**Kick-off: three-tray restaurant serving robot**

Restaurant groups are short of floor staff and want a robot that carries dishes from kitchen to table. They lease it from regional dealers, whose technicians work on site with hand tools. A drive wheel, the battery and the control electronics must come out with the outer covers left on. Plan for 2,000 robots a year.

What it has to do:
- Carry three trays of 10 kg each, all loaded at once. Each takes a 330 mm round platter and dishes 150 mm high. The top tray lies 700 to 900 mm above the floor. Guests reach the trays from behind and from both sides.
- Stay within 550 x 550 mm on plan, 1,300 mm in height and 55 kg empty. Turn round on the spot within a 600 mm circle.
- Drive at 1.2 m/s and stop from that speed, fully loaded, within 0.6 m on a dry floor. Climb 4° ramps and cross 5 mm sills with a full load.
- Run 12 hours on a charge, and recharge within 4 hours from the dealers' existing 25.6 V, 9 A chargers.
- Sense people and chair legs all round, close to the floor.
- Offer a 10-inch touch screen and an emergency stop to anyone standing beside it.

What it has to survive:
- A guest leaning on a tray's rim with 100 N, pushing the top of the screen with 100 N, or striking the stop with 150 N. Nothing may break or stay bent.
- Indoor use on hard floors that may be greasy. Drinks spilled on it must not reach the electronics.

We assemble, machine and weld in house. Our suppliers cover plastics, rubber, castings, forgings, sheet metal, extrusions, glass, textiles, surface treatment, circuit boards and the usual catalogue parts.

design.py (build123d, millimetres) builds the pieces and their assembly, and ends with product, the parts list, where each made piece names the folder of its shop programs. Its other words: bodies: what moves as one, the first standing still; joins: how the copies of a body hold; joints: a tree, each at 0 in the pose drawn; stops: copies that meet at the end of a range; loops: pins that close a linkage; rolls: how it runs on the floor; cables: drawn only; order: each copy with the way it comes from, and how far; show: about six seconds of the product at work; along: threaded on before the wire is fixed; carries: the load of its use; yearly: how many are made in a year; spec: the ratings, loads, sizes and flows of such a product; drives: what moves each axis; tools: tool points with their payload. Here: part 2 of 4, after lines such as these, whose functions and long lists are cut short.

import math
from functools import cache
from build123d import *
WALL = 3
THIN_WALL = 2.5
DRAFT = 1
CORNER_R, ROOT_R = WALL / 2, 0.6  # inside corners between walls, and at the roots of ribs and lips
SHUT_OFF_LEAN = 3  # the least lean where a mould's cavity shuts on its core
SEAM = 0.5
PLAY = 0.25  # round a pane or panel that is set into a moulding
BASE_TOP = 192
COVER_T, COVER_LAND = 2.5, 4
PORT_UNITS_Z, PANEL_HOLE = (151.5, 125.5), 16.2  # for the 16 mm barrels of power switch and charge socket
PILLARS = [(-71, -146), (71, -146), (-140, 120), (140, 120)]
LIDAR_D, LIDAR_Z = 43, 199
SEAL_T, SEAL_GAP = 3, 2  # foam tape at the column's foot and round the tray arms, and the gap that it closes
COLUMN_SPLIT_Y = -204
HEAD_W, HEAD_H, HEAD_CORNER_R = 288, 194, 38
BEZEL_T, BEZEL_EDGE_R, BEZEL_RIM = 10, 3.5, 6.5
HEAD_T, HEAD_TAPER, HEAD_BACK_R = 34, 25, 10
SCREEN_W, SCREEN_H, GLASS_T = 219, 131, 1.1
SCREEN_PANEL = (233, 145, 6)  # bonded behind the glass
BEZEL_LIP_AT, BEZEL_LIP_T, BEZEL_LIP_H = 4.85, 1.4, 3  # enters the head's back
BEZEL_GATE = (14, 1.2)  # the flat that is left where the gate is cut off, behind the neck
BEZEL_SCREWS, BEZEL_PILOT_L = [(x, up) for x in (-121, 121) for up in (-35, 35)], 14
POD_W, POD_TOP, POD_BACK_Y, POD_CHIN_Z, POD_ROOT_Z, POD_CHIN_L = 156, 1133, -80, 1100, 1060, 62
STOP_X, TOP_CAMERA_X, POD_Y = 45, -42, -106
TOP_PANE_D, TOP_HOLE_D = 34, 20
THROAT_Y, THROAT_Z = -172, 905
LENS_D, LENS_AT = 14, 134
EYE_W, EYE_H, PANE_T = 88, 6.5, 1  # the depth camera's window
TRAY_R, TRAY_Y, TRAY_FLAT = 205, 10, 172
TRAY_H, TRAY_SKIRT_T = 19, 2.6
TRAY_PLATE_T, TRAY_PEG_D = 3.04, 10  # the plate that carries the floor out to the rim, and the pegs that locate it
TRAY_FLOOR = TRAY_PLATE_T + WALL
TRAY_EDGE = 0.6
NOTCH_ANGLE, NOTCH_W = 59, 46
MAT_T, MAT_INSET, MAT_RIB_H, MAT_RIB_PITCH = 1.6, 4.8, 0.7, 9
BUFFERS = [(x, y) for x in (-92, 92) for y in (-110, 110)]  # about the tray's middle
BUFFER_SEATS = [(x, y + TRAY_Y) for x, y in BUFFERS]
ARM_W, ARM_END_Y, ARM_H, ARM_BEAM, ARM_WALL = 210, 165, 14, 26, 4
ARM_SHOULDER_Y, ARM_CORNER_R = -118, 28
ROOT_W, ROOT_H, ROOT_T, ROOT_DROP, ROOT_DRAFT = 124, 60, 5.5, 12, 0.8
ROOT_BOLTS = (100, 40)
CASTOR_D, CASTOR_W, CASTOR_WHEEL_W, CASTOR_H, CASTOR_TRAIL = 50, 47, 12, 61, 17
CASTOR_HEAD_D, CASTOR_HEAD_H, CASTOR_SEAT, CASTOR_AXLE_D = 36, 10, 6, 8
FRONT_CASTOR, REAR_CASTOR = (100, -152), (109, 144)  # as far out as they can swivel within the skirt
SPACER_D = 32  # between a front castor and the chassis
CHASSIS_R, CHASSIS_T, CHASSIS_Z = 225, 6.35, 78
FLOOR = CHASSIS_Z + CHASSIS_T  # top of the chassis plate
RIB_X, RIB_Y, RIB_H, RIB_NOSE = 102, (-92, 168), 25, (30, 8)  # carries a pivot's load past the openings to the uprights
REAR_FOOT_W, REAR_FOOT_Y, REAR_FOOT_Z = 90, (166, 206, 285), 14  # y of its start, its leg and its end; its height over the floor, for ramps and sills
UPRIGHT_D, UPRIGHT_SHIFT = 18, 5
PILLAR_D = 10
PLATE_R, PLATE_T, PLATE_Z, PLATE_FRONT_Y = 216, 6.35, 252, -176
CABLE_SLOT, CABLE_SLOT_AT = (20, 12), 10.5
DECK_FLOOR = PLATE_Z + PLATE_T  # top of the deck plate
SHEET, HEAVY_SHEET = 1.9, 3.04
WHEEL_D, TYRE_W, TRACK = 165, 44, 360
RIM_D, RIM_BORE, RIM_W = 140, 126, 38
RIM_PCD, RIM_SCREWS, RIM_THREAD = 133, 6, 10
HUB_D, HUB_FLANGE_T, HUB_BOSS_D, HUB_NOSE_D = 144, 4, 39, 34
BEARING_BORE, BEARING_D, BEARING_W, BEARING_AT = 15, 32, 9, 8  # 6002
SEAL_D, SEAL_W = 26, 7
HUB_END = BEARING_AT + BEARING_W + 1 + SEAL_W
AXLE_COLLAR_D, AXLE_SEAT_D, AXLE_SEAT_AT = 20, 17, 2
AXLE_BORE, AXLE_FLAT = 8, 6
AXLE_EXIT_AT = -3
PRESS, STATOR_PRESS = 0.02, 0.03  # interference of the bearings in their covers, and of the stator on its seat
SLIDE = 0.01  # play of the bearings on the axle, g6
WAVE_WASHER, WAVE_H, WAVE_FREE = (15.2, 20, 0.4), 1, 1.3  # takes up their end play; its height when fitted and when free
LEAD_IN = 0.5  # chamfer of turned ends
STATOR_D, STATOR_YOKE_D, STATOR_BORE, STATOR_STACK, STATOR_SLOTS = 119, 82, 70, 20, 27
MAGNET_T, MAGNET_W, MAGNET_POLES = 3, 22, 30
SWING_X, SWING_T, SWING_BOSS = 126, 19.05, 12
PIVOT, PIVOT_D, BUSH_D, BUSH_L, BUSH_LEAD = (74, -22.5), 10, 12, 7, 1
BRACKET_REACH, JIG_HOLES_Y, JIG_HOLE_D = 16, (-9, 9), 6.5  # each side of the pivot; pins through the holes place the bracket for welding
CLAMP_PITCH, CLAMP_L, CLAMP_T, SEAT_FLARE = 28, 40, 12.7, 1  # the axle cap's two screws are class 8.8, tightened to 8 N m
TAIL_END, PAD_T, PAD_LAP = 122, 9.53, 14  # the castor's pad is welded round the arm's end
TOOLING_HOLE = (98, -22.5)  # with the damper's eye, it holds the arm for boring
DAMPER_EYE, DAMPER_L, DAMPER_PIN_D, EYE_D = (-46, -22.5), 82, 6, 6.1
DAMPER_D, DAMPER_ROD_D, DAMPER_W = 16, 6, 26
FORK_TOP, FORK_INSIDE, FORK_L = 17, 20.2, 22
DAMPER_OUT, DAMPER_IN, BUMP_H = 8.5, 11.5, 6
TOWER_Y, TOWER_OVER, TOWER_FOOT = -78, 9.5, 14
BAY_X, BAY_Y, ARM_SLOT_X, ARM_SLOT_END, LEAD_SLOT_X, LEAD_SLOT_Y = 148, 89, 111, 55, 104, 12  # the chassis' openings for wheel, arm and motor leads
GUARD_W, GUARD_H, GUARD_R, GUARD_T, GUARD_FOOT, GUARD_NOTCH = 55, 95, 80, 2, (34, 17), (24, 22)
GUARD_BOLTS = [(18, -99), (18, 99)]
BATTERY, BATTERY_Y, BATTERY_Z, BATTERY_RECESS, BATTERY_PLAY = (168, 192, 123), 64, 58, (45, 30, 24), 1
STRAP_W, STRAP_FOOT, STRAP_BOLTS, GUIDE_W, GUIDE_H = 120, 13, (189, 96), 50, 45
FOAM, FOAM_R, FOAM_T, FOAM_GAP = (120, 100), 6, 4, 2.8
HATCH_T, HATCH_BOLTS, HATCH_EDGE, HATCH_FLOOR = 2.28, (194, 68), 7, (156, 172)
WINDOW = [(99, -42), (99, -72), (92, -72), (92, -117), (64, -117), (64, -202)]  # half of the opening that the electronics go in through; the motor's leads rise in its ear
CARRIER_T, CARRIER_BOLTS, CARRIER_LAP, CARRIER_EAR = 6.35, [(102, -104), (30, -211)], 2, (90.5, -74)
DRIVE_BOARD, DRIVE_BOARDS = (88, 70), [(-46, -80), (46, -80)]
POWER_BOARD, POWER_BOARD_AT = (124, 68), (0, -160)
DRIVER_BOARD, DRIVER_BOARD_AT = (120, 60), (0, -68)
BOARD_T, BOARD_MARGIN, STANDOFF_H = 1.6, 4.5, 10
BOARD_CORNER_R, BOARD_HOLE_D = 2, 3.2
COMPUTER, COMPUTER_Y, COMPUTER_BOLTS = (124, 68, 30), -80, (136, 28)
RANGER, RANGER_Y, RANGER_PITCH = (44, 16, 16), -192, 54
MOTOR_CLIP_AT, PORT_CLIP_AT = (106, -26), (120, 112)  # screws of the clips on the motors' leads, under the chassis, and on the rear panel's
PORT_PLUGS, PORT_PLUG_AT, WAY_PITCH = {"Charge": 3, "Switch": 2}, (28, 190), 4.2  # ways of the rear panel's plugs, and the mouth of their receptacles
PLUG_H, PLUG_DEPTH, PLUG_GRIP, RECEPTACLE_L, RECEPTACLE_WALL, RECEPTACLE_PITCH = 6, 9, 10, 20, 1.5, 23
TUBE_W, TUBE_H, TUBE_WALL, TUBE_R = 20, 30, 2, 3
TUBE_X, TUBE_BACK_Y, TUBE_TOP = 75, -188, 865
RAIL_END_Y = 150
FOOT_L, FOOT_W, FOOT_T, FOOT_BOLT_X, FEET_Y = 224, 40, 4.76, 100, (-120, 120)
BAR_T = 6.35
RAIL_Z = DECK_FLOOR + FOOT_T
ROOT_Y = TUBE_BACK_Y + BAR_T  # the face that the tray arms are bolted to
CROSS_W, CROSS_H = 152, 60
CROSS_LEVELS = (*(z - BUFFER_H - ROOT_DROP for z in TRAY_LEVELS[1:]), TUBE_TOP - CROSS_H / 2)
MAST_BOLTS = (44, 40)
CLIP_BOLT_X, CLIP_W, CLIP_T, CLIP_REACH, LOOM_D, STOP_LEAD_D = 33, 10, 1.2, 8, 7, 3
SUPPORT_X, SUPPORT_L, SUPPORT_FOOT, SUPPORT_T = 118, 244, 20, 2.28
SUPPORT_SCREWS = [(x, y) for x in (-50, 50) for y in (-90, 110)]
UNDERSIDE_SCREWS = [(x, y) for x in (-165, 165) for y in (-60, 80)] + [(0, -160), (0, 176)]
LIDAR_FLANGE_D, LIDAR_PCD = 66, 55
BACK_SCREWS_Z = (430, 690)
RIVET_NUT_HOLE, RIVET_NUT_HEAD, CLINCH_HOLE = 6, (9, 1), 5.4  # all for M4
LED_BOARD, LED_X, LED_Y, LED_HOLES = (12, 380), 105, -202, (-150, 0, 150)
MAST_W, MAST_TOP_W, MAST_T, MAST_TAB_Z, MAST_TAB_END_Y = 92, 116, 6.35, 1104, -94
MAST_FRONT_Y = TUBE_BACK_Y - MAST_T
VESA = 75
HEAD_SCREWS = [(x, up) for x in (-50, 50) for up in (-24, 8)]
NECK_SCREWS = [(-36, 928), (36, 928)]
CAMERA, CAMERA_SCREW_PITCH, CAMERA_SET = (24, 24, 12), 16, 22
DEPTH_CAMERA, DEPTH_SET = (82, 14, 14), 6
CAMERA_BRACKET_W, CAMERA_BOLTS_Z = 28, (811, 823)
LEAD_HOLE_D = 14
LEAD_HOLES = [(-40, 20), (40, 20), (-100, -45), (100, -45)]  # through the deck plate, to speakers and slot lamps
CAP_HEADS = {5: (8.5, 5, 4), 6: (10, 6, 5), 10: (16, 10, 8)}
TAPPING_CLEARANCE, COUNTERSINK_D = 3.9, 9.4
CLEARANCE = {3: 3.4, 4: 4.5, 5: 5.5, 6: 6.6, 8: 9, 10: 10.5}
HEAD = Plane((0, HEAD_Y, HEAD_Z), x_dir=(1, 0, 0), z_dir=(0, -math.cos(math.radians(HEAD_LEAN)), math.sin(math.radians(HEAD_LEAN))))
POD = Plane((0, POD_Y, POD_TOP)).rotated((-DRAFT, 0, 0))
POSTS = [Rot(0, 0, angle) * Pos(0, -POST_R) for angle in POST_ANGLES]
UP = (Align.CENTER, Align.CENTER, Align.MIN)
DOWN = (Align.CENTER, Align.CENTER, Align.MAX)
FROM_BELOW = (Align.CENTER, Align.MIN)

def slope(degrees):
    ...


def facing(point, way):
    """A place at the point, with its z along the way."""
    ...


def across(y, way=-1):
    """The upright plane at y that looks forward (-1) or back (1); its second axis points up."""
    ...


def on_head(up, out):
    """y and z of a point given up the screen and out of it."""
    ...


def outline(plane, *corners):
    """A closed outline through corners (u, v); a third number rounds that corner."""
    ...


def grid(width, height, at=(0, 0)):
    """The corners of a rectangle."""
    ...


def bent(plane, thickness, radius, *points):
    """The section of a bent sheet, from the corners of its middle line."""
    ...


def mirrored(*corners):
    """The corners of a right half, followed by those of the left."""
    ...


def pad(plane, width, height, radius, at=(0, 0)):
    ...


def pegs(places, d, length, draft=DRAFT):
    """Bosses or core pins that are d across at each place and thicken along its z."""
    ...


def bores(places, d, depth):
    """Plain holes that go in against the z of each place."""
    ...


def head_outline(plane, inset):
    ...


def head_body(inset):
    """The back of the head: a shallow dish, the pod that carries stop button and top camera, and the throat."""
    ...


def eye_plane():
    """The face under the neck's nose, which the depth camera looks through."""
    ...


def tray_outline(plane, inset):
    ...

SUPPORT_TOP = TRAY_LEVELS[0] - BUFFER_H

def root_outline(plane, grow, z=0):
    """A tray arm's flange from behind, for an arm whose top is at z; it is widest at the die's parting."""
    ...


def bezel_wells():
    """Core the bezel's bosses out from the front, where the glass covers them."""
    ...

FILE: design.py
def make_head_bezel():
    """In the head's axes. The display goes in from the front, and its glass is taped on the ledge."""
    ledge, tip = Plane.XY.offset(-GLASS_T - THIN_WALL), Plane.XY.offset(-BEZEL_T - BEZEL_LIP_H)
    reach, feet = ledge.origin.Z - tip.origin.Z, [Pos(x, up, WALL - HEAD_T) for x, up in BEZEL_SCREWS]
    with BuildPart() as lip:
        extrude(head_outline(ledge.reverse(), BEZEL_LIP_AT), reach, taper=DRAFT)
        extrude(head_outline(tip, BEZEL_LIP_AT + BEZEL_LIP_T), reach, taper=DRAFT, mode=Mode.SUBTRACT)
    with BuildPart() as bezel:
        extrude(head_outline(Plane.XY.offset(SEAM - BEZEL_T), 0), BEZEL_T - SEAM, taper=6)
        fillet(bezel.faces().sort_by(Axis.Z)[-1].edges(), BEZEL_EDGE_R)
        with Locations((0, -HEAD_H / 2, SEAM - BEZEL_T)):
            Box(BEZEL_GATE[0], 1, BEZEL_GATE[1], align=(Align.CENTER, Align.MIN, Align.MIN))
        extrude(head_outline(Plane.XY.offset(-BEZEL_T), WALL), BEZEL_T - GLASS_T - THIN_WALL, taper=6, mode=Mode.SUBTRACT)
        extrude(head_outline(Plane.XY, BEZEL_RIM), -GLASS_T, mode=Mode.SUBTRACT)
        extrude(pad(Plane.XY, SCREEN_PANEL[0] + 0.6, SCREEN_PANEL[1] + 0.6, 2), -BEZEL_T, mode=Mode.SUBTRACT)
        add([lip.part, pegs(feet, 7, HEAD_T - WALL + ledge.origin.Z, 0.7)])
        groove, shelf = bezel.faces().filter_by(lambda face: abs(face.center().Z - ledge.origin.Z) < 0.01).sort_by(SortBy.AREA)
        fillet([*groove.edges(), *shelf.outer_wire().edges()], ROOT_R)
        with Locations(*feet):
            Cone(1.4, 1.4 - BEZEL_PILOT_L * slope(0.6), BEZEL_PILOT_L, align=UP, mode=Mode.SUBTRACT)
        add(bezel_wells(), mode=Mode.SUBTRACT)
    return bezel.part


def pod_holes():
    """For the stop button and the top camera, whose pane lies flush in its recess."""
    with BuildPart() as holes:
        for x, d in ((STOP_X, PANEL_HOLE), (TOP_CAMERA_X, TOP_HOLE_D)):
            add(bores([Pos(x, POD_Y, POD_TOP + 40)], d, 40 + WALL + 0.3))
        add(pegs([POD.location * Pos(TOP_CAMERA_X, 0, -PANE_T)], TOP_PANE_D + 2 * PLAY, 40, 4 * DRAFT))
    return holes.part


HEAD_BACK_HOLES = [(CLEARANCE[4], HEAD_SCREWS), (TAPPING_CLEARANCE, BEZEL_SCREWS)]


def throat_notch():
    """Lets the head bracket and the looms through the floor of the throat; its sides and floor lean, for the mould shuts on them."""
    half, front_y, rear_y = MAST_W / 2 + 1, COLUMN_SPLIT_Y - 1, TUBE_BACK_Y + 5
    with BuildPart() as notch:
        extrude(outline(Plane.XY.offset(THROAT_Z + WALL + 1), *mirrored((half + (rear_y - front_y) * slope(SHUT_OFF_LEAN), front_y), (half, rear_y, 2))), 2 * WALL, dir=(0, 0, -1))
        split(bisect_by=Plane((0, rear_y, THROAT_Z), z_dir=(0, -slope(SHUT_OFF_LEAN), 1)), keep=Keep.TOP)
    return notch.part


def head_moulding():
    with BuildPart() as back:
        add(head_body(0))
        add(head_body(WALL), mode=Mode.SUBTRACT)
        add([throat_notch(), pod_holes()], mode=Mode.SUBTRACT)
    return back.part


def make_head_back():
    with BuildPart() as back:
        add(head_moulding())
        for d, points in HEAD_BACK_HOLES:
            add(bores([HEAD.location * Pos(x, up, WALL - HEAD_T) for x, up in points], d, WALL), mode=Mode.SUBTRACT)
    return back.part


# ---------------------------------------------------------------- trays


def make_tray():
    """The lower edge of its rim is at z = 0."""
    floor = Plane.XY.offset(TRAY_FLOOR)
    with BuildPart() as tray:
        extrude(tray_outline(floor, 0), TRAY_H - TRAY_FLOOR, taper=1.5)
        extrude(tray_outline(Plane.XY.offset(TRAY_H).rotated((0, 180, 0)), 2.9), TRAY_H - TRAY_FLOOR, taper=1.5, mode=Mode.SUBTRACT)
        chamfer(tray.edges().group_by(Axis.Z)[-1], TRAY_EDGE)
        extrude(tray_outline(floor.rotated((0, 180, 0)), 0), TRAY_FLOOR, taper=3)
        fillet(tray.faces().filter_by(Plane.XY).sort_by_distance(floor.origin)[0].edges(), CORNER_R)
        for side in (-1, 1):  # finger notches, to lift the mat by
            way = (side * math.sin(math.radians(NOTCH_ANGLE)), -math.cos(math.radians(NOTCH_ANGLE)), 0)
            notch = Plane((0, 0, 0), x_dir=(-way[1], way[0], 0), z_dir=way).offset(TRAY_R - 10)
            extrude(outline(notch, *mirrored((NOTCH_W / 2 - 0.5, TRAY_FLOOR + 0.6, 1.5), (NOTCH_W / 2 + 0.5, TRAY_H + 1))), 15, mode=Mode.SUBTRACT)
        extrude(tray_outline(Plane.XY, TRAY_SKIRT_T), TRAY_PLATE_T, taper=DRAFT, mode=Mode.SUBTRACT)
        add(pegs([Pos(x, y) for x, y in BUFFERS], TRAY_PEG_D, TRAY_PLATE_T))
        with Locations(*((x, y, TRAY_FLOOR) for x, y in BUFFERS)):
            CounterSinkHole(CLEARANCE[4] / 2, 4.5, TRAY_FLOOR, 90)
    return tray.part


def make_tray_plate():
    """Lies on the buffers, flush in the tray's underside."""
    with BuildPart() as plate:
        extrude(tray_outline(Plane.XY, TRAY_SKIRT_T + 2 * SEAM), TRAY_PLATE_T)
        add(through((TRAY_PEG_D + 2 * SEAM, BUFFERS)), mode=Mode.SUBTRACT)
    return plate.part


def make_tray_mat():
    with BuildPart() as mat:
        extrude(tray_outline(Plane.XY, MAT_INSET), MAT_T)
        with BuildPart():  # ribs
            for r in range(2 * MAT_RIB_PITCH, TRAY_R - 8, MAT_RIB_PITCH):
                revolve(outline(Plane.XZ, (r - 2, MAT_T), (r + 2, MAT_T), (r + 1.2, MAT_T + MAT_RIB_H), (r - 1.2, MAT_T + MAT_RIB_H)), Axis.Z)
            split(bisect_by=across(7 - TRAY_FLAT, 1), keep=Keep.TOP)
    return mat.part


def arm_plan(inset):
    """The tray arm from above, at its lower edge."""
    half, k = ARM_W / 2 - inset, inset * 0.4
    corners = mirrored((ROOT_W / 2 - inset - 2, ROOT_Y + ROOT_T - 2), (ROOT_W / 2 - inset - 2, ROOT_Y + 14 + k, 6 + inset), (half, ARM_SHOULDER_Y + k, ARM_CORNER_R - inset), (half, ARM_END_Y - inset, ARM_CORNER_R - inset))
    return outline(Plane.XY.offset(-ARM_H), *corners)


ARM_BAYS = [(BUFFER_SEATS[0][1] + 13, TRAY_Y - 13), (TRAY_Y + 13, ARM_END_Y - ARM_BEAM)]
ARM_RIBS_X, ARM_RIB_L = (-30, 0, 30), 78
DOWNWARD = Plane.XY.rotated((0, 180, 0))


def arm_bay(start, end, grow):
    return pad(DOWNWARD, ARM_W - 2 * ARM_BEAM + 1.4 + 2 * grow, end - start + 1.4 + 2 * grow, 12.5 + grow, (0, (start + end) / 2))


def arm_ribs(length):
    """They hang from the arm's top, and narrow downward."""
    with BuildPart() as ribs:
        for x in ARM_RIBS_X:
            extrude(pad(DOWNWARD, ARM_WALL + 0.2, length, 1.2, (x, ROOT_Y + length / 2)), ROOT_H / 2 + ROOT_DROP, taper=1.2)
    return ribs.part


def arm_channel():
    """The hollow of the tray arm's beams."""
    with BuildPart() as channel:
        extrude(arm_plan(ARM_WALL), ARM_H - ARM_WALL, taper=3)
        for bay in ARM_BAYS:
            extrude(arm_bay(*bay, ARM_WALL), ARM_H, taper=3, mode=Mode.SUBTRACT)
        add(pegs([Pos(x, y, -ARM_H) for x, y in BUFFER_SEATS], 10, ARM_H, 3), mode=Mode.SUBTRACT)
        add(arm_ribs(100), mode=Mode.SUBTRACT)
        fillet(channel.edges().group_by(Axis.Z)[-1], 1)
        split(bisect_by=Plane((0, ROOT_Y + ROOT_T, -ARM_H), x_dir=(1, 0, 0), z_dir=(0, 1, -slope(2))), keep=Keep.TOP)
    return channel.part


def root_holes():
    with BuildPart() as holes:
        with Locations(*(facing((x, ROOT_Y, z - ROOT_DROP), (0, -1, 0)) for x, z in grid(*ROOT_BOLTS))):
            Cone(3.3, 3.6, ROOT_T, align=DOWN)
    return holes.part


def root_face_y(z):
    """The drafted back of the flange, at a height over the arm's top."""
    return ROOT_Y + ROOT_T - abs(z + ARM_H) * slope(ROOT_DRAFT)


def arm_casting():
    """A channel-section frame that is closed on top and open below, so that it holds no liquid; its top is at z = 0."""
    bottom = -ROOT_H / 2 - ROOT_DROP
    with BuildPart() as flange:
        extrude(root_outline(across(ROOT_Y, 1), 0), 2 * ROOT_T)
        extrude(outline(Plane.YZ, (ROOT_Y, -ROOT_H), *((root_face_y(z), z) for z in (-ROOT_H, -ARM_H, ROOT_H)), (ROOT_Y, ROOT_H)), ROOT_W, both=True, mode=Mode.INTERSECT)
    with BuildPart() as gussets:
        add(arm_ribs(ARM_RIB_L))
        split(bisect_by=Plane((0, ROOT_Y, bottom + 1), x_dir=(1, 0, 0), z_dir=(0, bottom + ARM_H + 1, ARM_RIB_L)), keep=Keep.TOP)
    with BuildPart() as arm:
        extrude(arm_plan(0), ARM_H, taper=3)
        fillet(arm.faces().sort_by(Axis.Z)[-1].edges().filter_by(lambda edge: edge.center().Y > ROOT_Y + ROOT_T), 3)
        for bay in ARM_BAYS:
            extrude(arm_bay(*bay, 0), ARM_H, taper=3, mode=Mode.SUBTRACT)
        add([flange.part, gussets.part])
        add([arm_channel(), root_holes()], mode=Mode.SUBTRACT)
    return arm.part


def make_root_seal():
    """Foam tape round a tray arm's flange, at its free thickness"""
    start = across(ROOT_Y + SEAM, 1)
    with BuildPart() as seal:
        extrude(root_outline(start, SEAL_T), ROOT_T - 2 * SEAM)
        extrude(root_outline(start, 0), ROOT_T, mode=Mode.SUBTRACT)
    return seal.part


def make_tray_arm():
    with BuildPart() as arm:
        add(arm_casting())
        add(bores([Pos(x, y) for x, y in BUFFER_SEATS], 4, ARM_H), mode=Mode.SUBTRACT)
    return arm.part



AXLE_Z = WHEEL_D / 2
UPRIGHTS = [tuple((post * Pos(0, -UPRIGHT_SHIFT)).position)[:2] for post in POSTS]
STRAP_SCREWS = grid(*STRAP_BOLTS, (0, BATTERY_Y))
HATCH_SCREWS = grid(*HATCH_BOLTS, (0, BATTERY_Y))
GUARD_SCREWS = [(side * (BAY_X + x), y) for side in (1, -1) for x, y in GUARD_BOLTS]
CHASSIS_CLIP_SCREWS = mirrored(MOTOR_CLIP_AT, PORT_CLIP_AT)
FRONT_CASTORS, REAR_CASTORS = mirrored(FRONT_CASTOR), mirrored(REAR_CASTOR)

RECEPTACLE_HOLES = [(RECEPTACLE_L / 2, side * RECEPTACLE_PITCH / 2) for side in (1, -1)]
RECEPTACLE_SCREWS = mirrored(*((PORT_PLUG_AT[0] + x, PORT_PLUG_AT[1] + y) for x, y in RECEPTACLE_HOLES))
JIG_HOLES = mirrored(*((SWING_X, PIVOT[0] + y) for y in JIG_HOLES_Y))
CARRIER_SCREWS = mirrored(*CARRIER_BOLTS)
COMPUTER_SCREWS = grid(*COMPUTER_BOLTS, (0, COMPUTER_Y))
RANGER_SCREWS = [(side * RANGER_PITCH / 2, RANGER_Y) for side in (1, -1)]
FRAME_SCREWS = [(side * FOOT_BOLT_X, y) for side in (1, -1) for y in FEET_Y]
SUPPORT_FEET = grid(2 * SUPPORT_X + SUPPORT_FOOT + 5, SUPPORT_L - 60, (0, TRAY_Y))
LIDAR_SCREWS = [tuple(Vector(0, LIDAR_PCD / 2).rotate(Axis.Z, angle))[:2] for angle in (0, 120, 240)]


def board_holes(size, at=(0, 0)):
    return grid(size[0] - 2 * BOARD_MARGIN, size[1] - 2 * BOARD_MARGIN, at)


SHELF, SHELF_AT = (2 * DRIVE_BOARDS[1][0] + DRIVE_BOARD[0], DRIVE_BOARD[1]), (0, DRIVE_BOARDS[1][1])
SHELF_POSTS = board_holes(SHELF, SHELF_AT)  # on the outer corners of the drive boards
BASE_STANDOFFS = board_holes(POWER_BOARD, POWER_BOARD_AT) + [hole for at in DRIVE_BOARDS for hole in board_holes(DRIVE_BOARD, at)]
DECK_STANDOFFS = board_holes(DRIVER_BOARD, DRIVER_BOARD_AT)


def through(*patterns):
    """Upright holes, each pattern a diameter and its points."""
    with BuildPart() as holes:
        for d, points in patterns:
            with Locations(*points):
                Cylinder(d / 2, 400)
    return holes.part


def battery_bay(grow):
    return pad(Plane.XY, BATTERY[0] + 2 * (BATTERY_PLAY + grow), BATTERY[1] + 2 * (BATTERY_PLAY + grow), 4 + grow, (0, BATTERY_Y))


def make_chassis_plate():
    rim, slot_start = CHASSIS_R + 5, TOWER_Y + TOWER_FOOT + 3
    with BuildPart() as plate:
        Cylinder(CHASSIS_R, CHASSIS_T, align=UP)
        for side in (1, -1):  # room for wheel, arm and damper
            leads = [(ARM_SLOT_X, -LEAD_SLOT_Y, 2.5), (LEAD_SLOT_X, -LEAD_SLOT_Y, 4), (LEAD_SLOT_X, LEAD_SLOT_Y, 4), (ARM_SLOT_X, LEAD_SLOT_Y, 2.5)]
            bay = [(rim, -BAY_Y), (BAY_X, -BAY_Y, 4), (BAY_X, slot_start, 4), (ARM_SLOT_X, slot_start, 4), *leads, (ARM_SLOT_X, ARM_SLOT_END, 4), (BAY_X, ARM_SLOT_END, 4), (BAY_X, BAY_Y, 4), (rim, BAY_Y)]
            extrude(outline(Plane.XY, *((side * corner[0], *corner[1:]) for corner in bay)), CHASSIS_T, mode=Mode.SUBTRACT)
        fillet(plate.edges().filter_by(Axis.Z).filter_by(lambda edge: abs(edge.center().X) > TRACK / 2), 4)
        extrude(battery_bay(0), CHASSIS_T, mode=Mode.SUBTRACT)
        extrude(outline(Plane.XY, *mirrored(*((x, y, 3) for x, y in reversed(WINDOW)))), CHASSIS_T, mode=Mode.SUBTRACT)
        add(through((CLEARANCE[10], FRONT_CASTORS), (CLEARANCE[8], UPRIGHTS), (CLEARANCE[4], PILLARS), (JIG_HOLE_D, JIG_HOLES)), mode=Mode.SUBTRACT)
        add(through((5, HATCH_SCREWS + CARRIER_SCREWS), (4, STRAP_SCREWS + GUARD_SCREWS + CHASSIS_CLIP_SCREWS), (3, RECEPTACLE_SCREWS)), mode=Mode.SUBTRACT)
    return plate.part


def make_chassis_rib():
    """x runs back along the chassis and y up from it."""
    (start, end), (nose_l, nose_h) = RIB_Y, RIB_NOSE
    with BuildPart() as rib:
        extrude(outline(Plane.XY, (start, 0), (end, 0), (end, nose_h, 3), (end - nose_l, RIB_H, 10), (start + nose_l, RIB_H, 10), (start, nose_h, 3)), HEAVY_SHEET / 2, both=True)
    return rib.part


def make_rear_foot():
    """Keeps the robot from going over backward; it hangs under the chassis and runs out below the skirt."""
    (start, leg, end), half = REAR_FOOT_Y, REAR_FOOT_W / 2
    high, low = CHASSIS_Z - CHASSIS_T / 2, REAR_FOOT_Z + CHASSIS_T / 2
    with BuildPart() as foot:
        extrude(bent(Plane.YZ, CHASSIS_T, 7, (start, high), (leg, high), (leg, low), (end + 1, low)), half + 1, both=True)
        extrude(outline(Plane.XY, *mirrored((half, start - 1), (half, end, 12))), CHASSIS_Z + 1, mode=Mode.INTERSECT)
    return foot.part


SPACER_H = CHASSIS_Z - CASTOR_H


def make_castor_spacer():
    with BuildPart() as spacer:
        add(ring(SPACER_D, CLEARANCE[10], SPACER_H))
        chamfer(spacer.edges().filter_by(GeomType.CIRCLE).group_by(Axis.Z)[-1], LEAD_IN)
    return spacer.part


def guard_arch(grow, length):
    """The room over a wheel, grown all round, from its leaning inner wall outward along x."""
    half, top = BAY_Y + grow, GUARD_H + grow
    with BuildPart() as arch:
        extrude(outline(Plane.YZ.offset(-grow), *mirrored((half, 0), (half - top * slope(3 * DRAFT), top, GUARD_R + grow))), length + grow, dir=(1, 0, 0))
        split(bisect_by=Plane.YZ.offset(-grow).rotated((0, DRAFT, 0)), keep=Keep.TOP)
        if grow:
            split(bisect_by=Plane.YZ.offset(length).rotated((0, -DRAFT, 0)), keep=Keep.BOTTOM)
        fillet(arch.faces().sort_by(Axis.X)[0].edges().filter_by(lambda edge: edge.center().Z > 1), GUARD_T + grow)
    return arch.part


def guard_notch():
    """Lets the axle rise."""
    half, top = GUARD_NOTCH[0] / 2, GUARD_NOTCH[1]
    with BuildPart() as notch:
        extrude(outline(Plane.YZ, *mirrored((half + 2, 0), (half, top, half - 2))), 2 * GUARD_T, both=True)
    return notch.part


def make_mudguard():
    """Keeps what the tyre throws up from the boards. It stands at z = 0, with the inside of its wall at x = 0."""
    length, reach = GUARD_FOOT
    with BuildPart() as guard:
        add(guard_arch(GUARD_T, GUARD_W))
        extrude(pad(Plane.XY, length, 2 * (BAY_Y + reach), 5, (GUARD_BOLTS[0][0], 0)), THIN_WALL, taper=2 * DRAFT)
        add([guard_arch(0, 2 * GUARD_W), guard_notch(), through((CLEARANCE[4], GUARD_BOLTS))], mode=Mode.SUBTRACT)
    return guard.part


def make_deck_plate():
    with BuildPart() as plate:
        with BuildSketch():
            Circle(PLATE_R)
            with Locations((0, PLATE_FRONT_Y)):
                Rectangle(3 * PLATE_R, 3 * PLATE_R, align=FROM_BELOW, mode=Mode.INTERSECT)
            with Locations(*(post * Pos(0, CABLE_SLOT_AT) for post in POSTS[:2])):
                SlotOverall(*CABLE_SLOT, mode=Mode.SUBTRACT)
        extrude(amount=PLATE_T)
        add(through((LIDAR_D + 1, [(0, 0)]), (LEAD_HOLE_D, LEAD_HOLES), (CLEARANCE[8], UPRIGHTS), (TAPPING_CLEARANCE, UNDERSIDE_SCREWS), (6, FRAME_SCREWS), (5, SUPPORT_FEET), (3, DECK_STANDOFFS + LIDAR_SCREWS)), mode=Mode.SUBTRACT)
    return plate.part


def spacer(d, length, thread, depth):
    """A round bar, tapped at both ends."""
    with BuildPart() as bar:
        Cylinder(d / 2, length, align=UP)
        chamfer(bar.edges().filter_by(GeomType.CIRCLE), LEAD_IN)
        add(bores([Pos(0, 0, length), Rot(180, 0, 0)], thread, depth), mode=Mode.SUBTRACT)
    return bar.part


UPRIGHT_L, UPRIGHT_THREAD = PLATE_Z - FLOOR, 18
PILLAR_L, PILLAR_THREAD = BASE_TOP - COVER_T - WALL - FLOOR, 12


def make_upright():
    return spacer(UPRIGHT_D, UPRIGHT_L, 8, UPRIGHT_THREAD)


def make_shell_pillar():
    return spacer(PILLAR_D, PILLAR_L, 4, PILLAR_THREAD)


def make_battery_hatch():
    """A hat that carries the pack; its flanges lie against z = 0."""
    half, low = BATTERY[0] / 2 + BATTERY_PLAY + HATCH_T / 2, BATTERY_Z - CHASSIS_Z - HATCH_T
    section = mirrored((HATCH_BOLTS[0] / 2 + HATCH_EDGE, -HATCH_T / 2), (half, -HATCH_T / 2), (half, low + HATCH_T / 2))
    with BuildPart() as hatch:
        extrude(bent(across(BATTERY_Y), HATCH_T, 2, *section), HATCH_BOLTS[1] / 2 + HATCH_EDGE, both=True)
        extrude(pad(Plane.XY.offset(low), *HATCH_FLOOR, 12, (0, BATTERY_Y)), HATCH_T)
        add(through((CLEARANCE[5], HATCH_SCREWS)), mode=Mode.SUBTRACT)
    return hatch.part


def make_battery_strap():
    """Guides the pack on all four sides, and the hatch presses the pack up against it; its feet stand at z = 0."""
    half_w, half_l = (size / 2 + BATTERY_PLAY + SHEET / 2 for size in BATTERY[:2])
    top = BATTERY_Z + BATTERY[2] + FOAM_GAP + SHEET - FLOOR
    ends = mirrored((half_l, top - GUIDE_H), (half_l, top - SHEET / 2))
    with BuildPart() as strap:
        extrude(hat(SHEET, half_w, top, STRAP_FOOT, BATTERY_Y), STRAP_W / 2, both=True)
        extrude(bent(Plane.YZ, SHEET, 2, *((BATTERY_Y + y, z) for y, z in ends)), GUIDE_W / 2, both=True)
        add(through((CLEARANCE[4], STRAP_SCREWS)), mode=Mode.SUBTRACT)
    return strap.part


def make_battery_pad():
    with BuildPart() as foam:
        extrude(pad(Plane.XY, *FOAM, FOAM_R), FOAM_T)
    return foam.part


def hat(thickness, half, height, foot, y):
    """The section of a bridge of sheet, across x."""
    low, high = thickness / 2, height - thickness / 2
    return bent(across(y), thickness, round(thickness + 0.2), (-half - foot, low), (-half, low), (-half, high), (half, high), (half, low), (half + foot, low))


def make_electronics_plate():
    """Closes the chassis' window from below, with the boards and the computer standing on it."""
    rear, (step_x, step_y), (ear_x, ear_y) = WINDOW[0][1] + CARRIER_LAP, WINDOW[-2], CARRIER_EAR
    wide, narrow, front = CARRIER_BOLTS[0][0] + HATCH_EDGE, step_x + CARRIER_LAP, CARRIER_BOLTS[1][1] - HATCH_EDGE
    corners = [(CARRIER_BOLTS[1][0] + HATCH_EDGE, front, 20), (narrow, WINDOW[-1][1] - 2 * CARRIER_LAP, 4), (narrow, step_y - CARRIER_LAP, 3), (wide, step_y - CARRIER_LAP, 14), (wide, ear_y, 4), (ear_x, ear_y, 3), (ear_x, rear, 2)]
    with BuildPart() as plate:
        extrude(outline(Plane.XY, *mirrored(*corners)), CARRIER_T)
        add(through((CLEARANCE[5], CARRIER_SCREWS), (3, BASE_STANDOFFS)), mode=Mode.SUBTRACT)
    return plate.part


def make_computer_shelf():
    front = RANGER_Y - RANGER[1] / 2
    with BuildPart() as shelf:
        extrude(pad(Plane.XY, *SHELF, 4, SHELF_AT), HEAVY_SHEET)
        extrude(pad(Plane.XY, RANGER_PITCH + 12, SHELF_AT[1] - front, 4, (0, (SHELF_AT[1] + front) / 2)), HEAVY_SHEET)  # the front sensor hangs under it
        add(through((CLEARANCE[3], SHELF_POSTS), (3, COMPUTER_SCREWS + RANGER_SCREWS)), mode=Mode.SUBTRACT)
    return shelf.part


SUPPORT_H = SUPPORT_TOP - DECK_FLOOR


def make_tray_support():
    with BuildPart() as support:
        extrude(hat(SUPPORT_T, SUPPORT_X, SUPPORT_H, SUPPORT_FOOT, TRAY_Y), SUPPORT_L / 2, both=True)
        extrude(pad(Plane.XY.offset(SUPPORT_H), 130, 130, 20, (0, TRAY_Y)), -SUPPORT_T, mode=Mode.SUBTRACT)
        add(through((CLEARANCE[5], SUPPORT_FEET), (CLINCH_HOLE, SUPPORT_SCREWS + BUFFER_SEATS)), mode=Mode.SUBTRACT)
    return support.part



BRACKET_INSIDE = SWING_T + 2.8
BRACKET_W = BRACKET_INSIDE + 2 * HEAVY_SHEET
PIVOT_H = CHASSIS_Z - AXLE_Z - PIVOT[1]
TOWER_W, FORK_W = DAMPER_W + 2 * HEAVY_SHEET, FORK_INSIDE + 2 * HEAVY_SHEET
DAMPER_TOP, TOWER_REACH = AXLE_Z + DAMPER_EYE[1] + DAMPER_L, DAMPER_EYE[0] - TOWER_Y
CLAMP_SEAT, CLAMP_THREAD = 1 - AXLE_FLAT, 13  # the cap bears on the axle's flat, 1 short of its seat
PAD_TOP = CASTOR_H + PAD_T - AXLE_Z
PIN_GRIP, PIN_GROOVE_D, PIN_GROOVE_W, PIN_TAIL, PIN_HEAD = BRACKET_W + 0.7, 8, 1.1, 2.5, (14, 2.5)


def arm_blank(stock):
    """The swing arm's outline; its seat is smaller by the stock that is left for boring."""
    (eye_x, eye_y), (pivot_x, pivot_y), r = DAMPER_EYE, PIVOT, BEARING_BORE / 2
    nose, jaw, crown, low = 9.5, CLAMP_L / 2 + 2, r + 11, pivot_y - SWING_BOSS
    mouth = [(-r - SEAT_FLARE, CLAMP_SEAT), (-r, 0), (r, 0), (r + SEAT_FLARE, CLAMP_SEAT)]
    back = [(jaw, CLAMP_SEAT, 2), (pivot_x - 30, low, 20), (pivot_x + 20, low, 20), (TAIL_END, PAD_TOP - PAD_T - 5, 1), (TAIL_END, PAD_TOP), (pivot_x + 20, pivot_y + SWING_BOSS, 20), (ARM_SLOT_END - 4, pivot_y + SWING_BOSS, 6), (jaw, crown, 12)]
    front = [(-jaw - 4, crown, 12), (eye_x + 12.5, eye_y + nose, 2), (eye_x - nose, eye_y + nose, 9), (eye_x - nose, eye_y - nose, 9), (eye_x + 16, eye_y - nose, 10), (-jaw, CLAMP_SEAT, 2)]
    with BuildPart() as blank:
        extrude(outline(Plane.XY, *mouth, *back, *front), SWING_T / 2, both=True)
        Cylinder(r - stock, SWING_T, mode=Mode.SUBTRACT)
    return blank.part


def make_swing_arm():
    """Its origin is the wheel's axle, which goes into its bored seat (15 H7) from below; x runs back to the castor and y up."""
    with BuildPart() as arm:
        add(arm_blank(0))
        add(through((BUSH_D, [PIVOT]), (EYE_D, [DAMPER_EYE, TOOLING_HOLE])), mode=Mode.SUBTRACT)
        chamfer(arm.edges().filter_by(GeomType.CIRCLE).filter_by(lambda edge: edge.is_closed and abs(edge.radius - BUSH_D / 2) < 0.01), BUSH_LEAD)
        add(bores([facing((side * CLAMP_PITCH / 2, CLAMP_SEAT, 0), (0, -1, 0)) for side in (1, -1)], 6, CLAMP_THREAD), mode=Mode.SUBTRACT)
    return arm.part


def make_castor_pad():
    """Its origin is the castor's swivel; its notch lies against the end and the inner side of the arm."""
    inner, outer = (SWING_X + side * SWING_T / 2 - REAR_CASTOR[0] for side in (-1, 1))
    end, r = TAIL_END - REAR_CASTOR[1], CASTOR_HEAD_D / 2 + 0.5
    with BuildPart() as plate:
        extrude(outline(Plane.XY, (inner, end - PAD_LAP), (inner, end), (outer, end), (r - 2, r, 16), (-r, r, 18), (-r, -8, 18), (inner - 6, end - PAD_LAP, 2)), PAD_T / 2, both=True)
        add(through((10, [(0, 0)])), mode=Mode.SUBTRACT)
    return plate.part


def make_axle_cap():
    with BuildPart() as cap:
        extrude(pad(Plane.XY, SWING_T, CLAMP_L, 3), CLAMP_T)
        add(through((CLEARANCE[6], [(0, -CLAMP_PITCH / 2), (0, CLAMP_PITCH / 2)])), mode=Mode.SUBTRACT)
    return cap.part


def make_pivot_bracket():
    """Its web lies at z = 0, with the pivot over y = 0; it hangs under the chassis."""
    half = (BRACKET_INSIDE + HEAVY_SHEET) / 2
    with BuildPart() as bracket:
        extrude(bent(across(0), HEAVY_SHEET, 3, (-half, 50), (-half, HEAVY_SHEET / 2), (half, HEAVY_SHEET / 2), (half, 50)), 60, both=True)
        extrude(outline(Plane.YZ, *mirrored((BRACKET_REACH, -1), (BRACKET_REACH, PIVOT_H + SWING_BOSS, 12))), BRACKET_W, both=True, mode=Mode.INTERSECT)
        add(through((JIG_HOLE_D, [(0, y) for y in JIG_HOLES_Y])), mode=Mode.SUBTRACT)
        add(bores([facing((BRACKET_W, 0, PIVOT_H), (1, 0, 0))], PIVOT_D, 2 * BRACKET_W), mode=Mode.SUBTRACT)
    return bracket.part


def make_damper_tower():
    """It stands at z = 0, with the outside of its web at y = 0."""
    half, height, reach = (DAMPER_W + HEAVY_SHEET) / 2, DAMPER_TOP + TOWER_OVER - FLOOR, TOWER_REACH
    with BuildPart() as tower:
        extrude(bent(Plane.XY, HEAVY_SHEET, 3, (-half, 60), (-half, HEAVY_SHEET / 2), (half, HEAVY_SHEET / 2), (half, 60)), height)
        extrude(outline(Plane.YZ, (-1, 0), (TOWER_FOOT, 0), (TOWER_FOOT, 16, 20), (reach + 8, height - 22, 10), (reach + 8, height, 8), (-1, height)), TOWER_W, both=True, mode=Mode.INTERSECT)
        add(bores([facing((TOWER_W, reach, DAMPER_TOP - FLOOR), (1, 0, 0))], EYE_D, 2 * TOWER_W), mode=Mode.SUBTRACT)
    return tower.part


PIN_D, PIN_LEAD = PIVOT_D - 0.04, 0.8


def grooved_pin(d, head_d, head_h, grip, groove_d, groove_w, tail):
    """A headed pin for an E-clip; the underside of its head is at z = 0."""
    r, end = d / 2, -grip - groove_w - tail
    with BuildPart() as pin:
        revolve(outline(Plane.XZ, (0, head_h), (head_d / 2, head_h), (head_d / 2, 0), (r, 0), (r, -grip), (groove_d / 2, -grip), (groove_d / 2, -grip - groove_w), (r, -grip - groove_w), (r, end + PIN_LEAD), (r - PIN_LEAD, end), (0, end)), Axis.Z)
    return pin.part


def make_pivot_pin():
    return grooved_pin(PIN_D, *PIN_HEAD, PIN_GRIP, PIN_GROOVE_D, PIN_GROOVE_W, PIN_TAIL)


def make_clevis_pin(grip):
    return grooved_pin(DAMPER_PIN_D, 10, 2, grip, 5, 0.75, 2)


def make_bush():
    with BuildPart() as bush:
        revolve(outline(Plane.XZ, (PIVOT_D / 2, 1, 0.9), (9, 1), (9, 0), (BUSH_D / 2, 0), (BUSH_D / 2, 1.6 - BUSH_L), (BUSH_D / 2 - 0.2, 1 - BUSH_L), (PIVOT_D / 2, 1 - BUSH_L)), Axis.Z)
    return bush.part


DAMPER_MOUTH = FORK_TOP + BUMP_H + DAMPER_IN  # the body's lower end, over the rod's eye
DAMPER_REBOUND = DAMPER_MOUTH + 4
STUD_END = FORK_TOP - HEAVY_SHEET - 3


def make_damper_fork():
    """Its eye is the origin; the damper's rod screws into its web."""
    half, web = (FORK_INSIDE + HEAVY_SHEET) / 2, FORK_TOP - HEAVY_SHEET / 2
    with BuildPart() as fork:
        extrude(bent(across(0), HEAVY_SHEET, 3, (-half, -FORK_L), (-half, web), (half, web), (half, -FORK_L)), FORK_L / 2, both=True)
        extrude(outline(Plane.YZ, *mirrored((FORK_L / 2, FORK_TOP + 1), (FORK_L / 2, -9, 9))), FORK_W, both=True, mode=Mode.INTERSECT)
        add(bores([facing((FORK_W, 0, 0), (1, 0, 0))], EYE_D, 2 * FORK_W), mode=Mode.SUBTRACT)
        add(bores([Pos(0, 0, FORK_TOP)], 5, HEAVY_SHEET), mode=Mode.SUBTRACT)
    return fork.part


def make_damper_rod():
    """With its piston and its M5 stud, over the eye of the fork."""
    piston, r, end = DAMPER_REBOUND + 3 + DAMPER_OUT, DAMPER_ROD_D / 2, STUD_END
    with BuildPart() as rod:
        revolve(outline(Plane.XZ, (0, end), (2.5, end), (2.5, FORK_TOP), (r, FORK_TOP), (r, piston), (5.9, piston), (5.9, piston + 4), (0, piston + 4)), Axis.Z)
    return rod.part


def make_damper_body():
    top, r = DAMPER_L - 9, DAMPER_D / 2
    with BuildPart() as body:
        revolve(outline(Plane.XZ, (DAMPER_ROD_D / 2 + 0.05, DAMPER_MOUTH), (r, DAMPER_MOUTH), (r, top), (5, top), (5, DAMPER_L - 3.2), (0, DAMPER_L - 3.2), (0, top - 3), (6, top - 3), (6, DAMPER_REBOUND), (DAMPER_ROD_D / 2 + 0.05, DAMPER_REBOUND)), Axis.Z)
        with Locations(facing((0, 0, DAMPER_L), (1, 0, 0))):
            Cylinder(6, DAMPER_W - 1)
            Cylinder(DAMPER_PIN_D / 2 + 0.05, DAMPER_W, mode=Mode.SUBTRACT)
    return body.part


def ring(outside, bore, height):
    with BuildPart() as part:
        Cylinder(outside / 2, height, align=UP)
        Hole(bore / 2)
    return part.part


def make_bump_rubber():
    return ring(DAMPER_D, DAMPER_ROD_D, BUMP_H)


def make_rebound_rubber():
    return ring(12, DAMPER_ROD_D + 0.4, 3)


def swing_angle(length):
    """How far the arm has risen when the damper is that long."""
    eye = Vector(DAMPER_EYE[0] - PIVOT[0], DAMPER_EYE[1] - PIVOT[1])
    top = eye + Vector(0, DAMPER_L)
    spread = [math.acos((eye.length**2 + top.length**2 - span**2) / (2 * eye.length * top.length)) for span in (DAMPER_L, length)]
    return round(math.degrees(spread[0] - spread[1]), 2)



AXLE_END = SWING_X - SWING_T / 2 - TRACK / 2
AXLE_TIP, AXLE_SHOULDER = BEARING_AT + BEARING_W, BEARING_AT - WAVE_H
AXLE_BORE_L, STATOR_FLAT = AXLE_SEAT_AT - AXLE_END, 7.6
HUB_FACE, HUB_BACK, HUB_SPIGOT = RIM_W / 2, RIM_W / 2 + HUB_FLANGE_T, RIM_W / 2 - 3
SPIGOT_R = RIM_BORE / 2 - 0.04
RIM_HOLES = [tuple(Vector(RIM_PCD / 2, 0).rotate(Axis.Z, 360 * k / RIM_SCREWS + 30))[:2] for k in range(RIM_SCREWS)]
READER_X, READER_PITCH = -18, 21


def axle_profile():
    """Radius and z of the axle's outside, from its clamped end."""
    seat, collar, core = (BEARING_BORE - SLIDE) / 2, AXLE_COLLAR_D / 2, (AXLE_SEAT_D + STATOR_PRESS) / 2
    return [(seat - 0.8, AXLE_END), (seat, AXLE_END + 0.8), (seat, -BEARING_AT), (collar, -BEARING_AT), (collar, AXLE_SEAT_AT), (core, AXLE_SEAT_AT), (core, AXLE_SHOULDER - 0.4), (core - 0.4, AXLE_SHOULDER), (seat, AXLE_SHOULDER), (seat, AXLE_TIP - 0.5), (seat - 0.5, AXLE_TIP)]


def make_axle():
    with BuildPart() as axle:
        revolve(outline(Plane.XZ, (0, AXLE_END), *axle_profile(), (0, AXLE_TIP)), Axis.Z)
        with Locations(facing((0, 0, AXLE_END), (0, 0, -1))):  # the leads leave through the bore and the cross hole
            Hole(AXLE_BORE / 2, AXLE_BORE_L)
        add(bores([facing((AXLE_COLLAR_D / 2, 0, AXLE_EXIT_AT), (1, 0, 0))], AXLE_BORE, AXLE_COLLAR_D / 2), mode=Mode.SUBTRACT)
        with Locations((0, -AXLE_FLAT - 2, AXLE_END)):  # flat for the cap
            Box(AXLE_COLLAR_D, 4, SWING_T, align=UP, mode=Mode.SUBTRACT)
        with Locations((STATOR_FLAT + 2, 0, AXLE_SEAT_AT)):  # flat for the stator
            Box(4, AXLE_COLLAR_D, AXLE_SHOULDER - AXLE_SEAT_AT, align=UP, mode=Mode.SUBTRACT)
    return axle.part


def make_rim():
    with BuildPart() as rim:
        Cylinder(RIM_D / 2, RIM_W)
        Hole(RIM_BORE / 2)
        chamfer(rim.edges().filter_by(GeomType.CIRCLE), LEAD_IN)
        add(bores([facing((x, y, side * HUB_FACE), (0, 0, side)) for x, y in RIM_HOLES for side in (1, -1)], 4, RIM_THREAD), mode=Mode.SUBTRACT)
    return rim.part


def hub_casting(stock):
    """A hub cover; stock is what the casting has more on its turned faces."""
    bore, seal, spigot, lead = (BEARING_D - PRESS) / 2 - stock, SEAL_D / 2 - stock, SPIGOT_R + stock, LEAD_IN * (not stock)
    web, taper = HUB_BACK - WALL, stock * 0.6
    corners = [(bore - taper, AXLE_TIP - stock), (bore, BEARING_AT - stock + lead + 0.01), (bore + lead + 0.01, BEARING_AT - stock), (HUB_BOSS_D / 2 - 0.2, BEARING_AT - stock), (HUB_BOSS_D / 2 + 0.3, web, 1.5), (RIM_BORE / 2 - 3.6, web, 1), (RIM_BORE / 2 - 3.2, HUB_SPIGOT)]
    corners += [(spigot - lead - 0.01, HUB_SPIGOT), (spigot, HUB_SPIGOT + lead + 0.01), (spigot + taper / 3, HUB_FACE - stock), (HUB_D / 2, HUB_FACE - stock), (HUB_D / 2, HUB_FACE), (HUB_D / 2 - 0.3, HUB_BACK, 0.8)] if stock else [(spigot - lead, HUB_SPIGOT), (spigot, HUB_SPIGOT + lead), (spigot, HUB_FACE), (HUB_D / 2, HUB_FACE), (HUB_D / 2 - 0.3, HUB_BACK, 0.8)]
    corners += [(HUB_NOSE_D / 2 + 0.3, HUB_BACK, 1), (HUB_NOSE_D / 2, HUB_END), (SEAL_D / 2 + 0.5, HUB_END), (seal, HUB_END - 0.5 - stock), (seal - taper, AXLE_TIP - stock)]
    with BuildPart() as cover:
        revolve(outline(Plane.XZ, *corners), Axis.Z)
        with BuildPart() as rib:
            extrude(outline(Plane.YZ, (-1.3, web + 1), (1.3, web + 1), (1, web - 3), (-1, web - 3)), RIM_BORE / 2 - 2.5)
            split(bisect_by=Plane.YZ.offset(HUB_BOSS_D / 2 - 1), keep=Keep.TOP)
        with PolarLocations(0, RIM_SCREWS):
            add(rib.part)
    return cover.part


def make_hub_cover():
    with BuildPart() as cover:
        add(hub_casting(0))
        add(through((CLEARANCE[4], RIM_HOLES)), mode=Mode.SUBTRACT)
    return cover.part


def make_tyre():
    bore, shoulder_r, r = RIM_D / 2 + 0.05, HUB_D / 2 + 0.5, WHEEL_D / 2
    half = [(bore, RIM_W / 2 - 0.1), (shoulder_r, RIM_W / 2 - 0.1), (shoulder_r + 2, TYRE_W / 2, 1), (r - 1, TYRE_W / 2, 6)]
    with BuildPart() as tyre:
        revolve(outline(Plane.XZ, *half, (r, TYRE_W / 4), (r, -TYRE_W / 4), *((corner[0], -corner[1], *corner[2:]) for corner in reversed(half))), Axis.Z)
    return tyre.part


def stator_teeth(width):
    with BuildSketch() as teeth:
        with PolarLocations((STATOR_D + STATOR_YOKE_D) / 4 - 1, STATOR_SLOTS):
            Rectangle((STATOR_D - STATOR_YOKE_D) / 2, width)
    return teeth.sketch


def make_stator_core():
    with BuildPart() as core:
        with BuildSketch():
            Circle(STATOR_D / 2)
            Circle(STATOR_D / 2 - 2.5, mode=Mode.SUBTRACT)
            with PolarLocations(STATOR_D / 2, STATOR_SLOTS, 180 / STATOR_SLOTS):
                Rectangle(8, 2.5, mode=Mode.SUBTRACT)
            add(stator_teeth(5.5))
            Circle(STATOR_YOKE_D / 2)
            Circle(STATOR_BORE / 2, mode=Mode.SUBTRACT)
        extrude(amount=STATOR_STACK / 2, both=True)
        with BuildSketch(Plane.XY.offset(AXLE_SEAT_AT)):  # the spider, with a flat in its bore
            Circle(STATOR_BORE / 2)
            Circle(AXLE_SEAT_D / 2, mode=Mode.SUBTRACT)
            with Locations((STATOR_FLAT + 2.02, 0)):
                Rectangle(4, AXLE_SEAT_D)
            with Locations(*((READER_X, side * READER_PITCH / 2) for side in (1, -1))):
                Circle(1.5, mode=Mode.SUBTRACT)
            with PolarLocations(25, 3, -75, 225):
                Circle(6, mode=Mode.SUBTRACT)
        extrude(amount=AXLE_SHOULDER - AXLE_SEAT_AT)
    return core.part


def make_stator_winding():
    inner, outer, half = STATOR_YOKE_D / 2 + 1, STATOR_D / 2 - 3.5, STATOR_STACK / 2
    with BuildPart() as coil:
        extrude(pad(Plane.YZ.offset(inner), 9.2, STATOR_STACK + 8, 3), outer - inner)
        Box(STATOR_D * 2, 5.5, STATOR_STACK, mode=Mode.SUBTRACT)
    with BuildPart() as winding:
        with PolarLocations(0, STATOR_SLOTS):
            add(coil.part)
        with Locations((0, 0, -half - 3)):  # the ring that joins the coils and carries the Hall sensors
            add(ring(2 * inner + 4, STATOR_BORE, 2))
    return winding.part


def make_magnet_ring():
    r = RIM_BORE / 2 - 0.05
    with BuildPart() as magnets:
        with BuildSketch():
            Circle(r)
            Circle(r - MAGNET_T, mode=Mode.SUBTRACT)
            with PolarLocations(r - MAGNET_T, MAGNET_POLES):
                Rectangle(2 * MAGNET_T - 1.5, 1, mode=Mode.SUBTRACT)
        extrude(amount=MAGNET_W / 2, both=True)
    return magnets.part


def make_bearing_inner():
    return ring(20.4, BEARING_BORE, BEARING_W)


def make_bearing_outer():
    return ring(BEARING_D, 20.6, BEARING_W)


def make_wave_washer():
    """At its free height."""
    bore, outside, thickness = WAVE_WASHER
    wave, angles = (WAVE_FREE - thickness) / 2, [math.radians(angle) for angle in range(0, 360, 10)]
    rims = [Edge.make_spline([(d / 2 * math.cos(angle), d / 2 * math.sin(angle), wave + wave * math.cos(3 * angle)) for angle in angles], periodic=True) for d in (bore, outside)]
    with BuildPart() as washer:
        extrude(Face.make_surface_from_curves(*rims), thickness, dir=(0, 0, 1))
    return washer.part


def make_shaft_seal():
    r, lip = SEAL_D / 2, BEARING_BORE / 2
    with BuildPart() as seal:
        revolve(outline(Plane.XZ, (r, 0), (r, SEAL_W), (lip + 0.8, SEAL_W), (lip, 2), (lip + 0.6, 0.8), (lip + 2, 0.8), (lip + 2, SEAL_W - 1.5), (r - 1.5, SEAL_W - 1.5), (r - 1.5, 0)), Axis.Z)
    return seal.part


def make_end_cap():
    with BuildPart() as cap:
        Cylinder(SEAL_D / 2, SEAL_W, align=UP)
        Cylinder(SEAL_D / 2 - 1.5, SEAL_W - 1.5, align=UP, mode=Mode.SUBTRACT)
    return cap.part

def make_encoder_ring():
    return ring(HUB_BOSS_D + 1, BEARING_D + 1, 1.5)


def make_encoder_reader():
    with BuildPart() as reader:
        extrude(pad(Plane.XY, 10, READER_PITCH + 8, 2), 2)
        extrude(pad(Plane.XY, 10, 13, 1), AXLE_SEAT_AT + BEARING_AT - 2.2)
        add(through((CLEARANCE[3], [(0, -READER_PITCH / 2), (0, READER_PITCH / 2)])), mode=Mode.SUBTRACT)
    return reader.part




def tube(length):
    with BuildPart() as part:
        extrude(pad(Plane.XY, TUBE_W, TUBE_H, TUBE_R), length)
        extrude(pad(Plane.XY, TUBE_W - 2 * TUBE_WALL, TUBE_H - 2 * TUBE_WALL, TUBE_R - TUBE_WALL), length, mode=Mode.SUBTRACT)
    return part.part


def make_column_tube():
    with BuildPart() as part:
        add(tube(TUBE_TOP - RAIL_Z))
        add(bores([facing((0, TUBE_H / 2, z - RAIL_Z), (0, 1, 0)) for z in BACK_SCREWS_Z], RIVET_NUT_HOLE, TUBE_WALL), mode=Mode.SUBTRACT)
    return part.part


def make_rail():
    return tube(RAIL_END_Y - TUBE_BACK_Y)


def make_frame_foot():
    with BuildPart() as foot:
        extrude(pad(Plane.XY, FOOT_L, FOOT_W, 5), FOOT_T)
        add(through((CLEARANCE[6], [(-FOOT_BOLT_X, 0), (FOOT_BOLT_X, 0)])), mode=Mode.SUBTRACT)
    return foot.part


CLIP_BOLTS = [(-CLIP_BOLT_X, 0), (CLIP_BOLT_X, 0)]


def make_cross_plate():
    with BuildPart() as plate:
        extrude(pad(Plane.XY, CROSS_W, CROSS_H, 4), BAR_T)
        add(through((6, grid(*ROOT_BOLTS)), (5, grid(*MAST_BOLTS)), (4, CLIP_BOLTS)), mode=Mode.SUBTRACT)
    return plate.part


def crossing(first, second):
    """y and z of the line where two planes that run along x meet."""
    point = Plane.YZ.intersect(first.intersect(second))
    return point.Y, point.Z


MAST_FACE = WALL - HEAD_T + MAST_T  # the face that the display is screwed to, out of the screen
TOP_CAMERA = Pos(TOP_CAMERA_X, POD_Y, MAST_TAB_Z + MAST_T / 2)
FISHEYE = HEAD.location * Pos(0, -LENS_AT, -CAMERA_SET)
DEPTH_EYE = eye_plane().offset(-DEPTH_SET - DEPTH_CAMERA[2]).location
CAMERA_SCREWS = [Pos(side * CAMERA_SCREW_PITCH / 2, 0) for side in (1, -1)]


def make_head_bracket():
    foot, leg, tab = across(MAST_FRONT_Y + MAST_T / 2), HEAD.offset(MAST_FACE - MAST_T / 2), Plane.XY.offset(MAST_TAB_Z)
    line = [(foot.origin.Y, TUBE_TOP - CROSS_H - 2), crossing(foot, leg), crossing(leg, tab), (MAST_TAB_END_Y, MAST_TAB_Z)]
    half, wide, tab_x, shoulder_at = MAST_W / 2, MAST_TOP_W / 2, TOP_CAMERA_X + 16, VESA / 2 + 11
    with BuildPart() as bracket:
        extrude(bent(Plane.YZ, MAST_T, 10, *line), wide + 1, both=True)
        extrude(outline(HEAD, (-half, -400), (half, -400), (half, -shoulder_at - 6, 4), (wide, -shoulder_at + 8, 4), (wide, shoulder_at, 6), (tab_x, shoulder_at, 4), (tab_x, 200), (-wide, 200), (-wide, -shoulder_at + 8, 4), (-half, -shoulder_at - 6, 4)), -200, mode=Mode.INTERSECT)
        for d, points in ((CLEARANCE[5], grid(*MAST_BOLTS, (0, CROSS_LEVELS[2]))), (TAPPING_CLEARANCE, NECK_SCREWS), (4, [(0, z) for z in CAMERA_BOLTS_Z])):
            add(bores([facing((x, MAST_FRONT_Y, z), (0, -1, 0)) for x, z in points], d, MAST_T), mode=Mode.SUBTRACT)
        add(bores([HEAD.location * Pos(x, up, MAST_FACE) for x, up in HEAD_SCREWS], 4, MAST_T), mode=Mode.SUBTRACT)
        add(bores([TOP_CAMERA * place for place in CAMERA_SCREWS], CLEARANCE[3], MAST_T), mode=Mode.SUBTRACT)
        with Locations(*(HEAD.location * Pos(x, up, MAST_FACE - MAST_T) * Rot(180, 0, 0) for x, up in grid(VESA, VESA))):  # VESA 75
            CounterSinkHole(CLEARANCE[4] / 2, COUNTERSINK_D / 2, MAST_T, 90)
    return bracket.part


def make_camera_bracket():
    upper, lower, foot = Plane(FISHEYE).offset(-SHEET / 2), Plane(DEPTH_EYE).offset(-SHEET / 2), across(MAST_FRONT_Y - SHEET / 2)
    line = [on_head(14 - LENS_AT, -CAMERA_SET - SHEET / 2), crossing(upper, lower), crossing(lower, foot), (foot.origin.Y, CAMERA_BOLTS_Z[0] - 7)]
    with BuildPart() as bracket:
        extrude(bent(Plane.YZ, SHEET, 2, *line), CAMERA_BRACKET_W / 2, both=True)
        add(bores([seat * place for seat in (FISHEYE, DEPTH_EYE) for place in CAMERA_SCREWS], CLEARANCE[3], SHEET), mode=Mode.SUBTRACT)
        add(bores([facing((0, MAST_FRONT_Y, z), (0, 1, 0)) for z in CAMERA_BOLTS_Z], CLEARANCE[4], SHEET), mode=Mode.SUBTRACT)
    return bracket.part




def board(size, holes):
    with BuildPart() as bare:
        extrude(pad(Plane.XY, *size, BOARD_CORNER_R), BOARD_T)
        add(through((BOARD_HOLE_D, holes)), mode=Mode.SUBTRACT)
    return bare.part


def make_power_board():
    return board(POWER_BOARD, board_holes(POWER_BOARD))


def make_drive_board():
    return board(DRIVE_BOARD, board_holes(DRIVE_BOARD))


def make_light_driver_board():
    return board(DRIVER_BOARD, board_holes(DRIVER_BOARD))


def make_led_board():
    return board(LED_BOARD, [(0, y) for y in LED_HOLES])


# ---------------------------------------------------------------- bought units


def castor_race(grow):
    """The fixed race of the swivel, under its seat at z = 0."""
    r, low = CASTOR_HEAD_D / 2, 2 - CASTOR_HEAD_H
    with BuildPart() as race:
        revolve(outline(Plane.XZ, (0, 0), (r + grow, 0), (r + grow, -3 - grow), (r - 6 + grow, -3 - grow), (r - 6 + grow, low + 2 + grow), (r - 3 + grow, low + 2 + grow), (r - 3 + grow, low - grow), (0, low - grow)), Axis.Z)
    return race.part


def castor_screw_room():
    return bores([Pos(0, 0, -CASTOR_SEAT)], CAP_HEADS[10][0] + 2, CASTOR_HEAD_H)


def make_castor_stem():
    with BuildPart() as stem:
        add(castor_race(0))
        add([castor_screw_room(), through((CLEARANCE[10], [(0, 0)]))], mode=Mode.SUBTRACT)
    return stem.part


CASTOR_AXLE = Location((CASTOR_TRAIL, 0, CASTOR_D / 2 - CASTOR_H), (90, 0, 0))


def make_castor_hood():
    """The turning race and its fork; the screw is reached between the cheeks. Balls are left out"""
    inside, outside, axle_z = CAP_HEADS[10][0] / 2 + 1, CASTOR_W / 2 - CASTOR_WHEEL_W - 0.5, CASTOR_AXLE.position.Z
    cheek = [(-14, 1 - CASTOR_HEAD_H), (14, 1 - CASTOR_HEAD_H), (14, -CASTOR_HEAD_H - 2), (CASTOR_TRAIL + 12, axle_z - 9, 8), (CASTOR_TRAIL - 11, axle_z - 9, 8), (-14, -CASTOR_HEAD_H - 6)]
    with BuildPart() as hood:
        Cylinder(CASTOR_HEAD_D / 2, CASTOR_HEAD_H, align=DOWN)
        for y in (-inside, outside):
            extrude(outline(across(y), *cheek), outside - inside, dir=(0, -1, 0))
        with Locations(CASTOR_AXLE):
            Cylinder(CASTOR_AXLE_D / 2, CASTOR_W - 5)
        add([castor_race(0.1), castor_screw_room()], mode=Mode.SUBTRACT)
    return hood.part
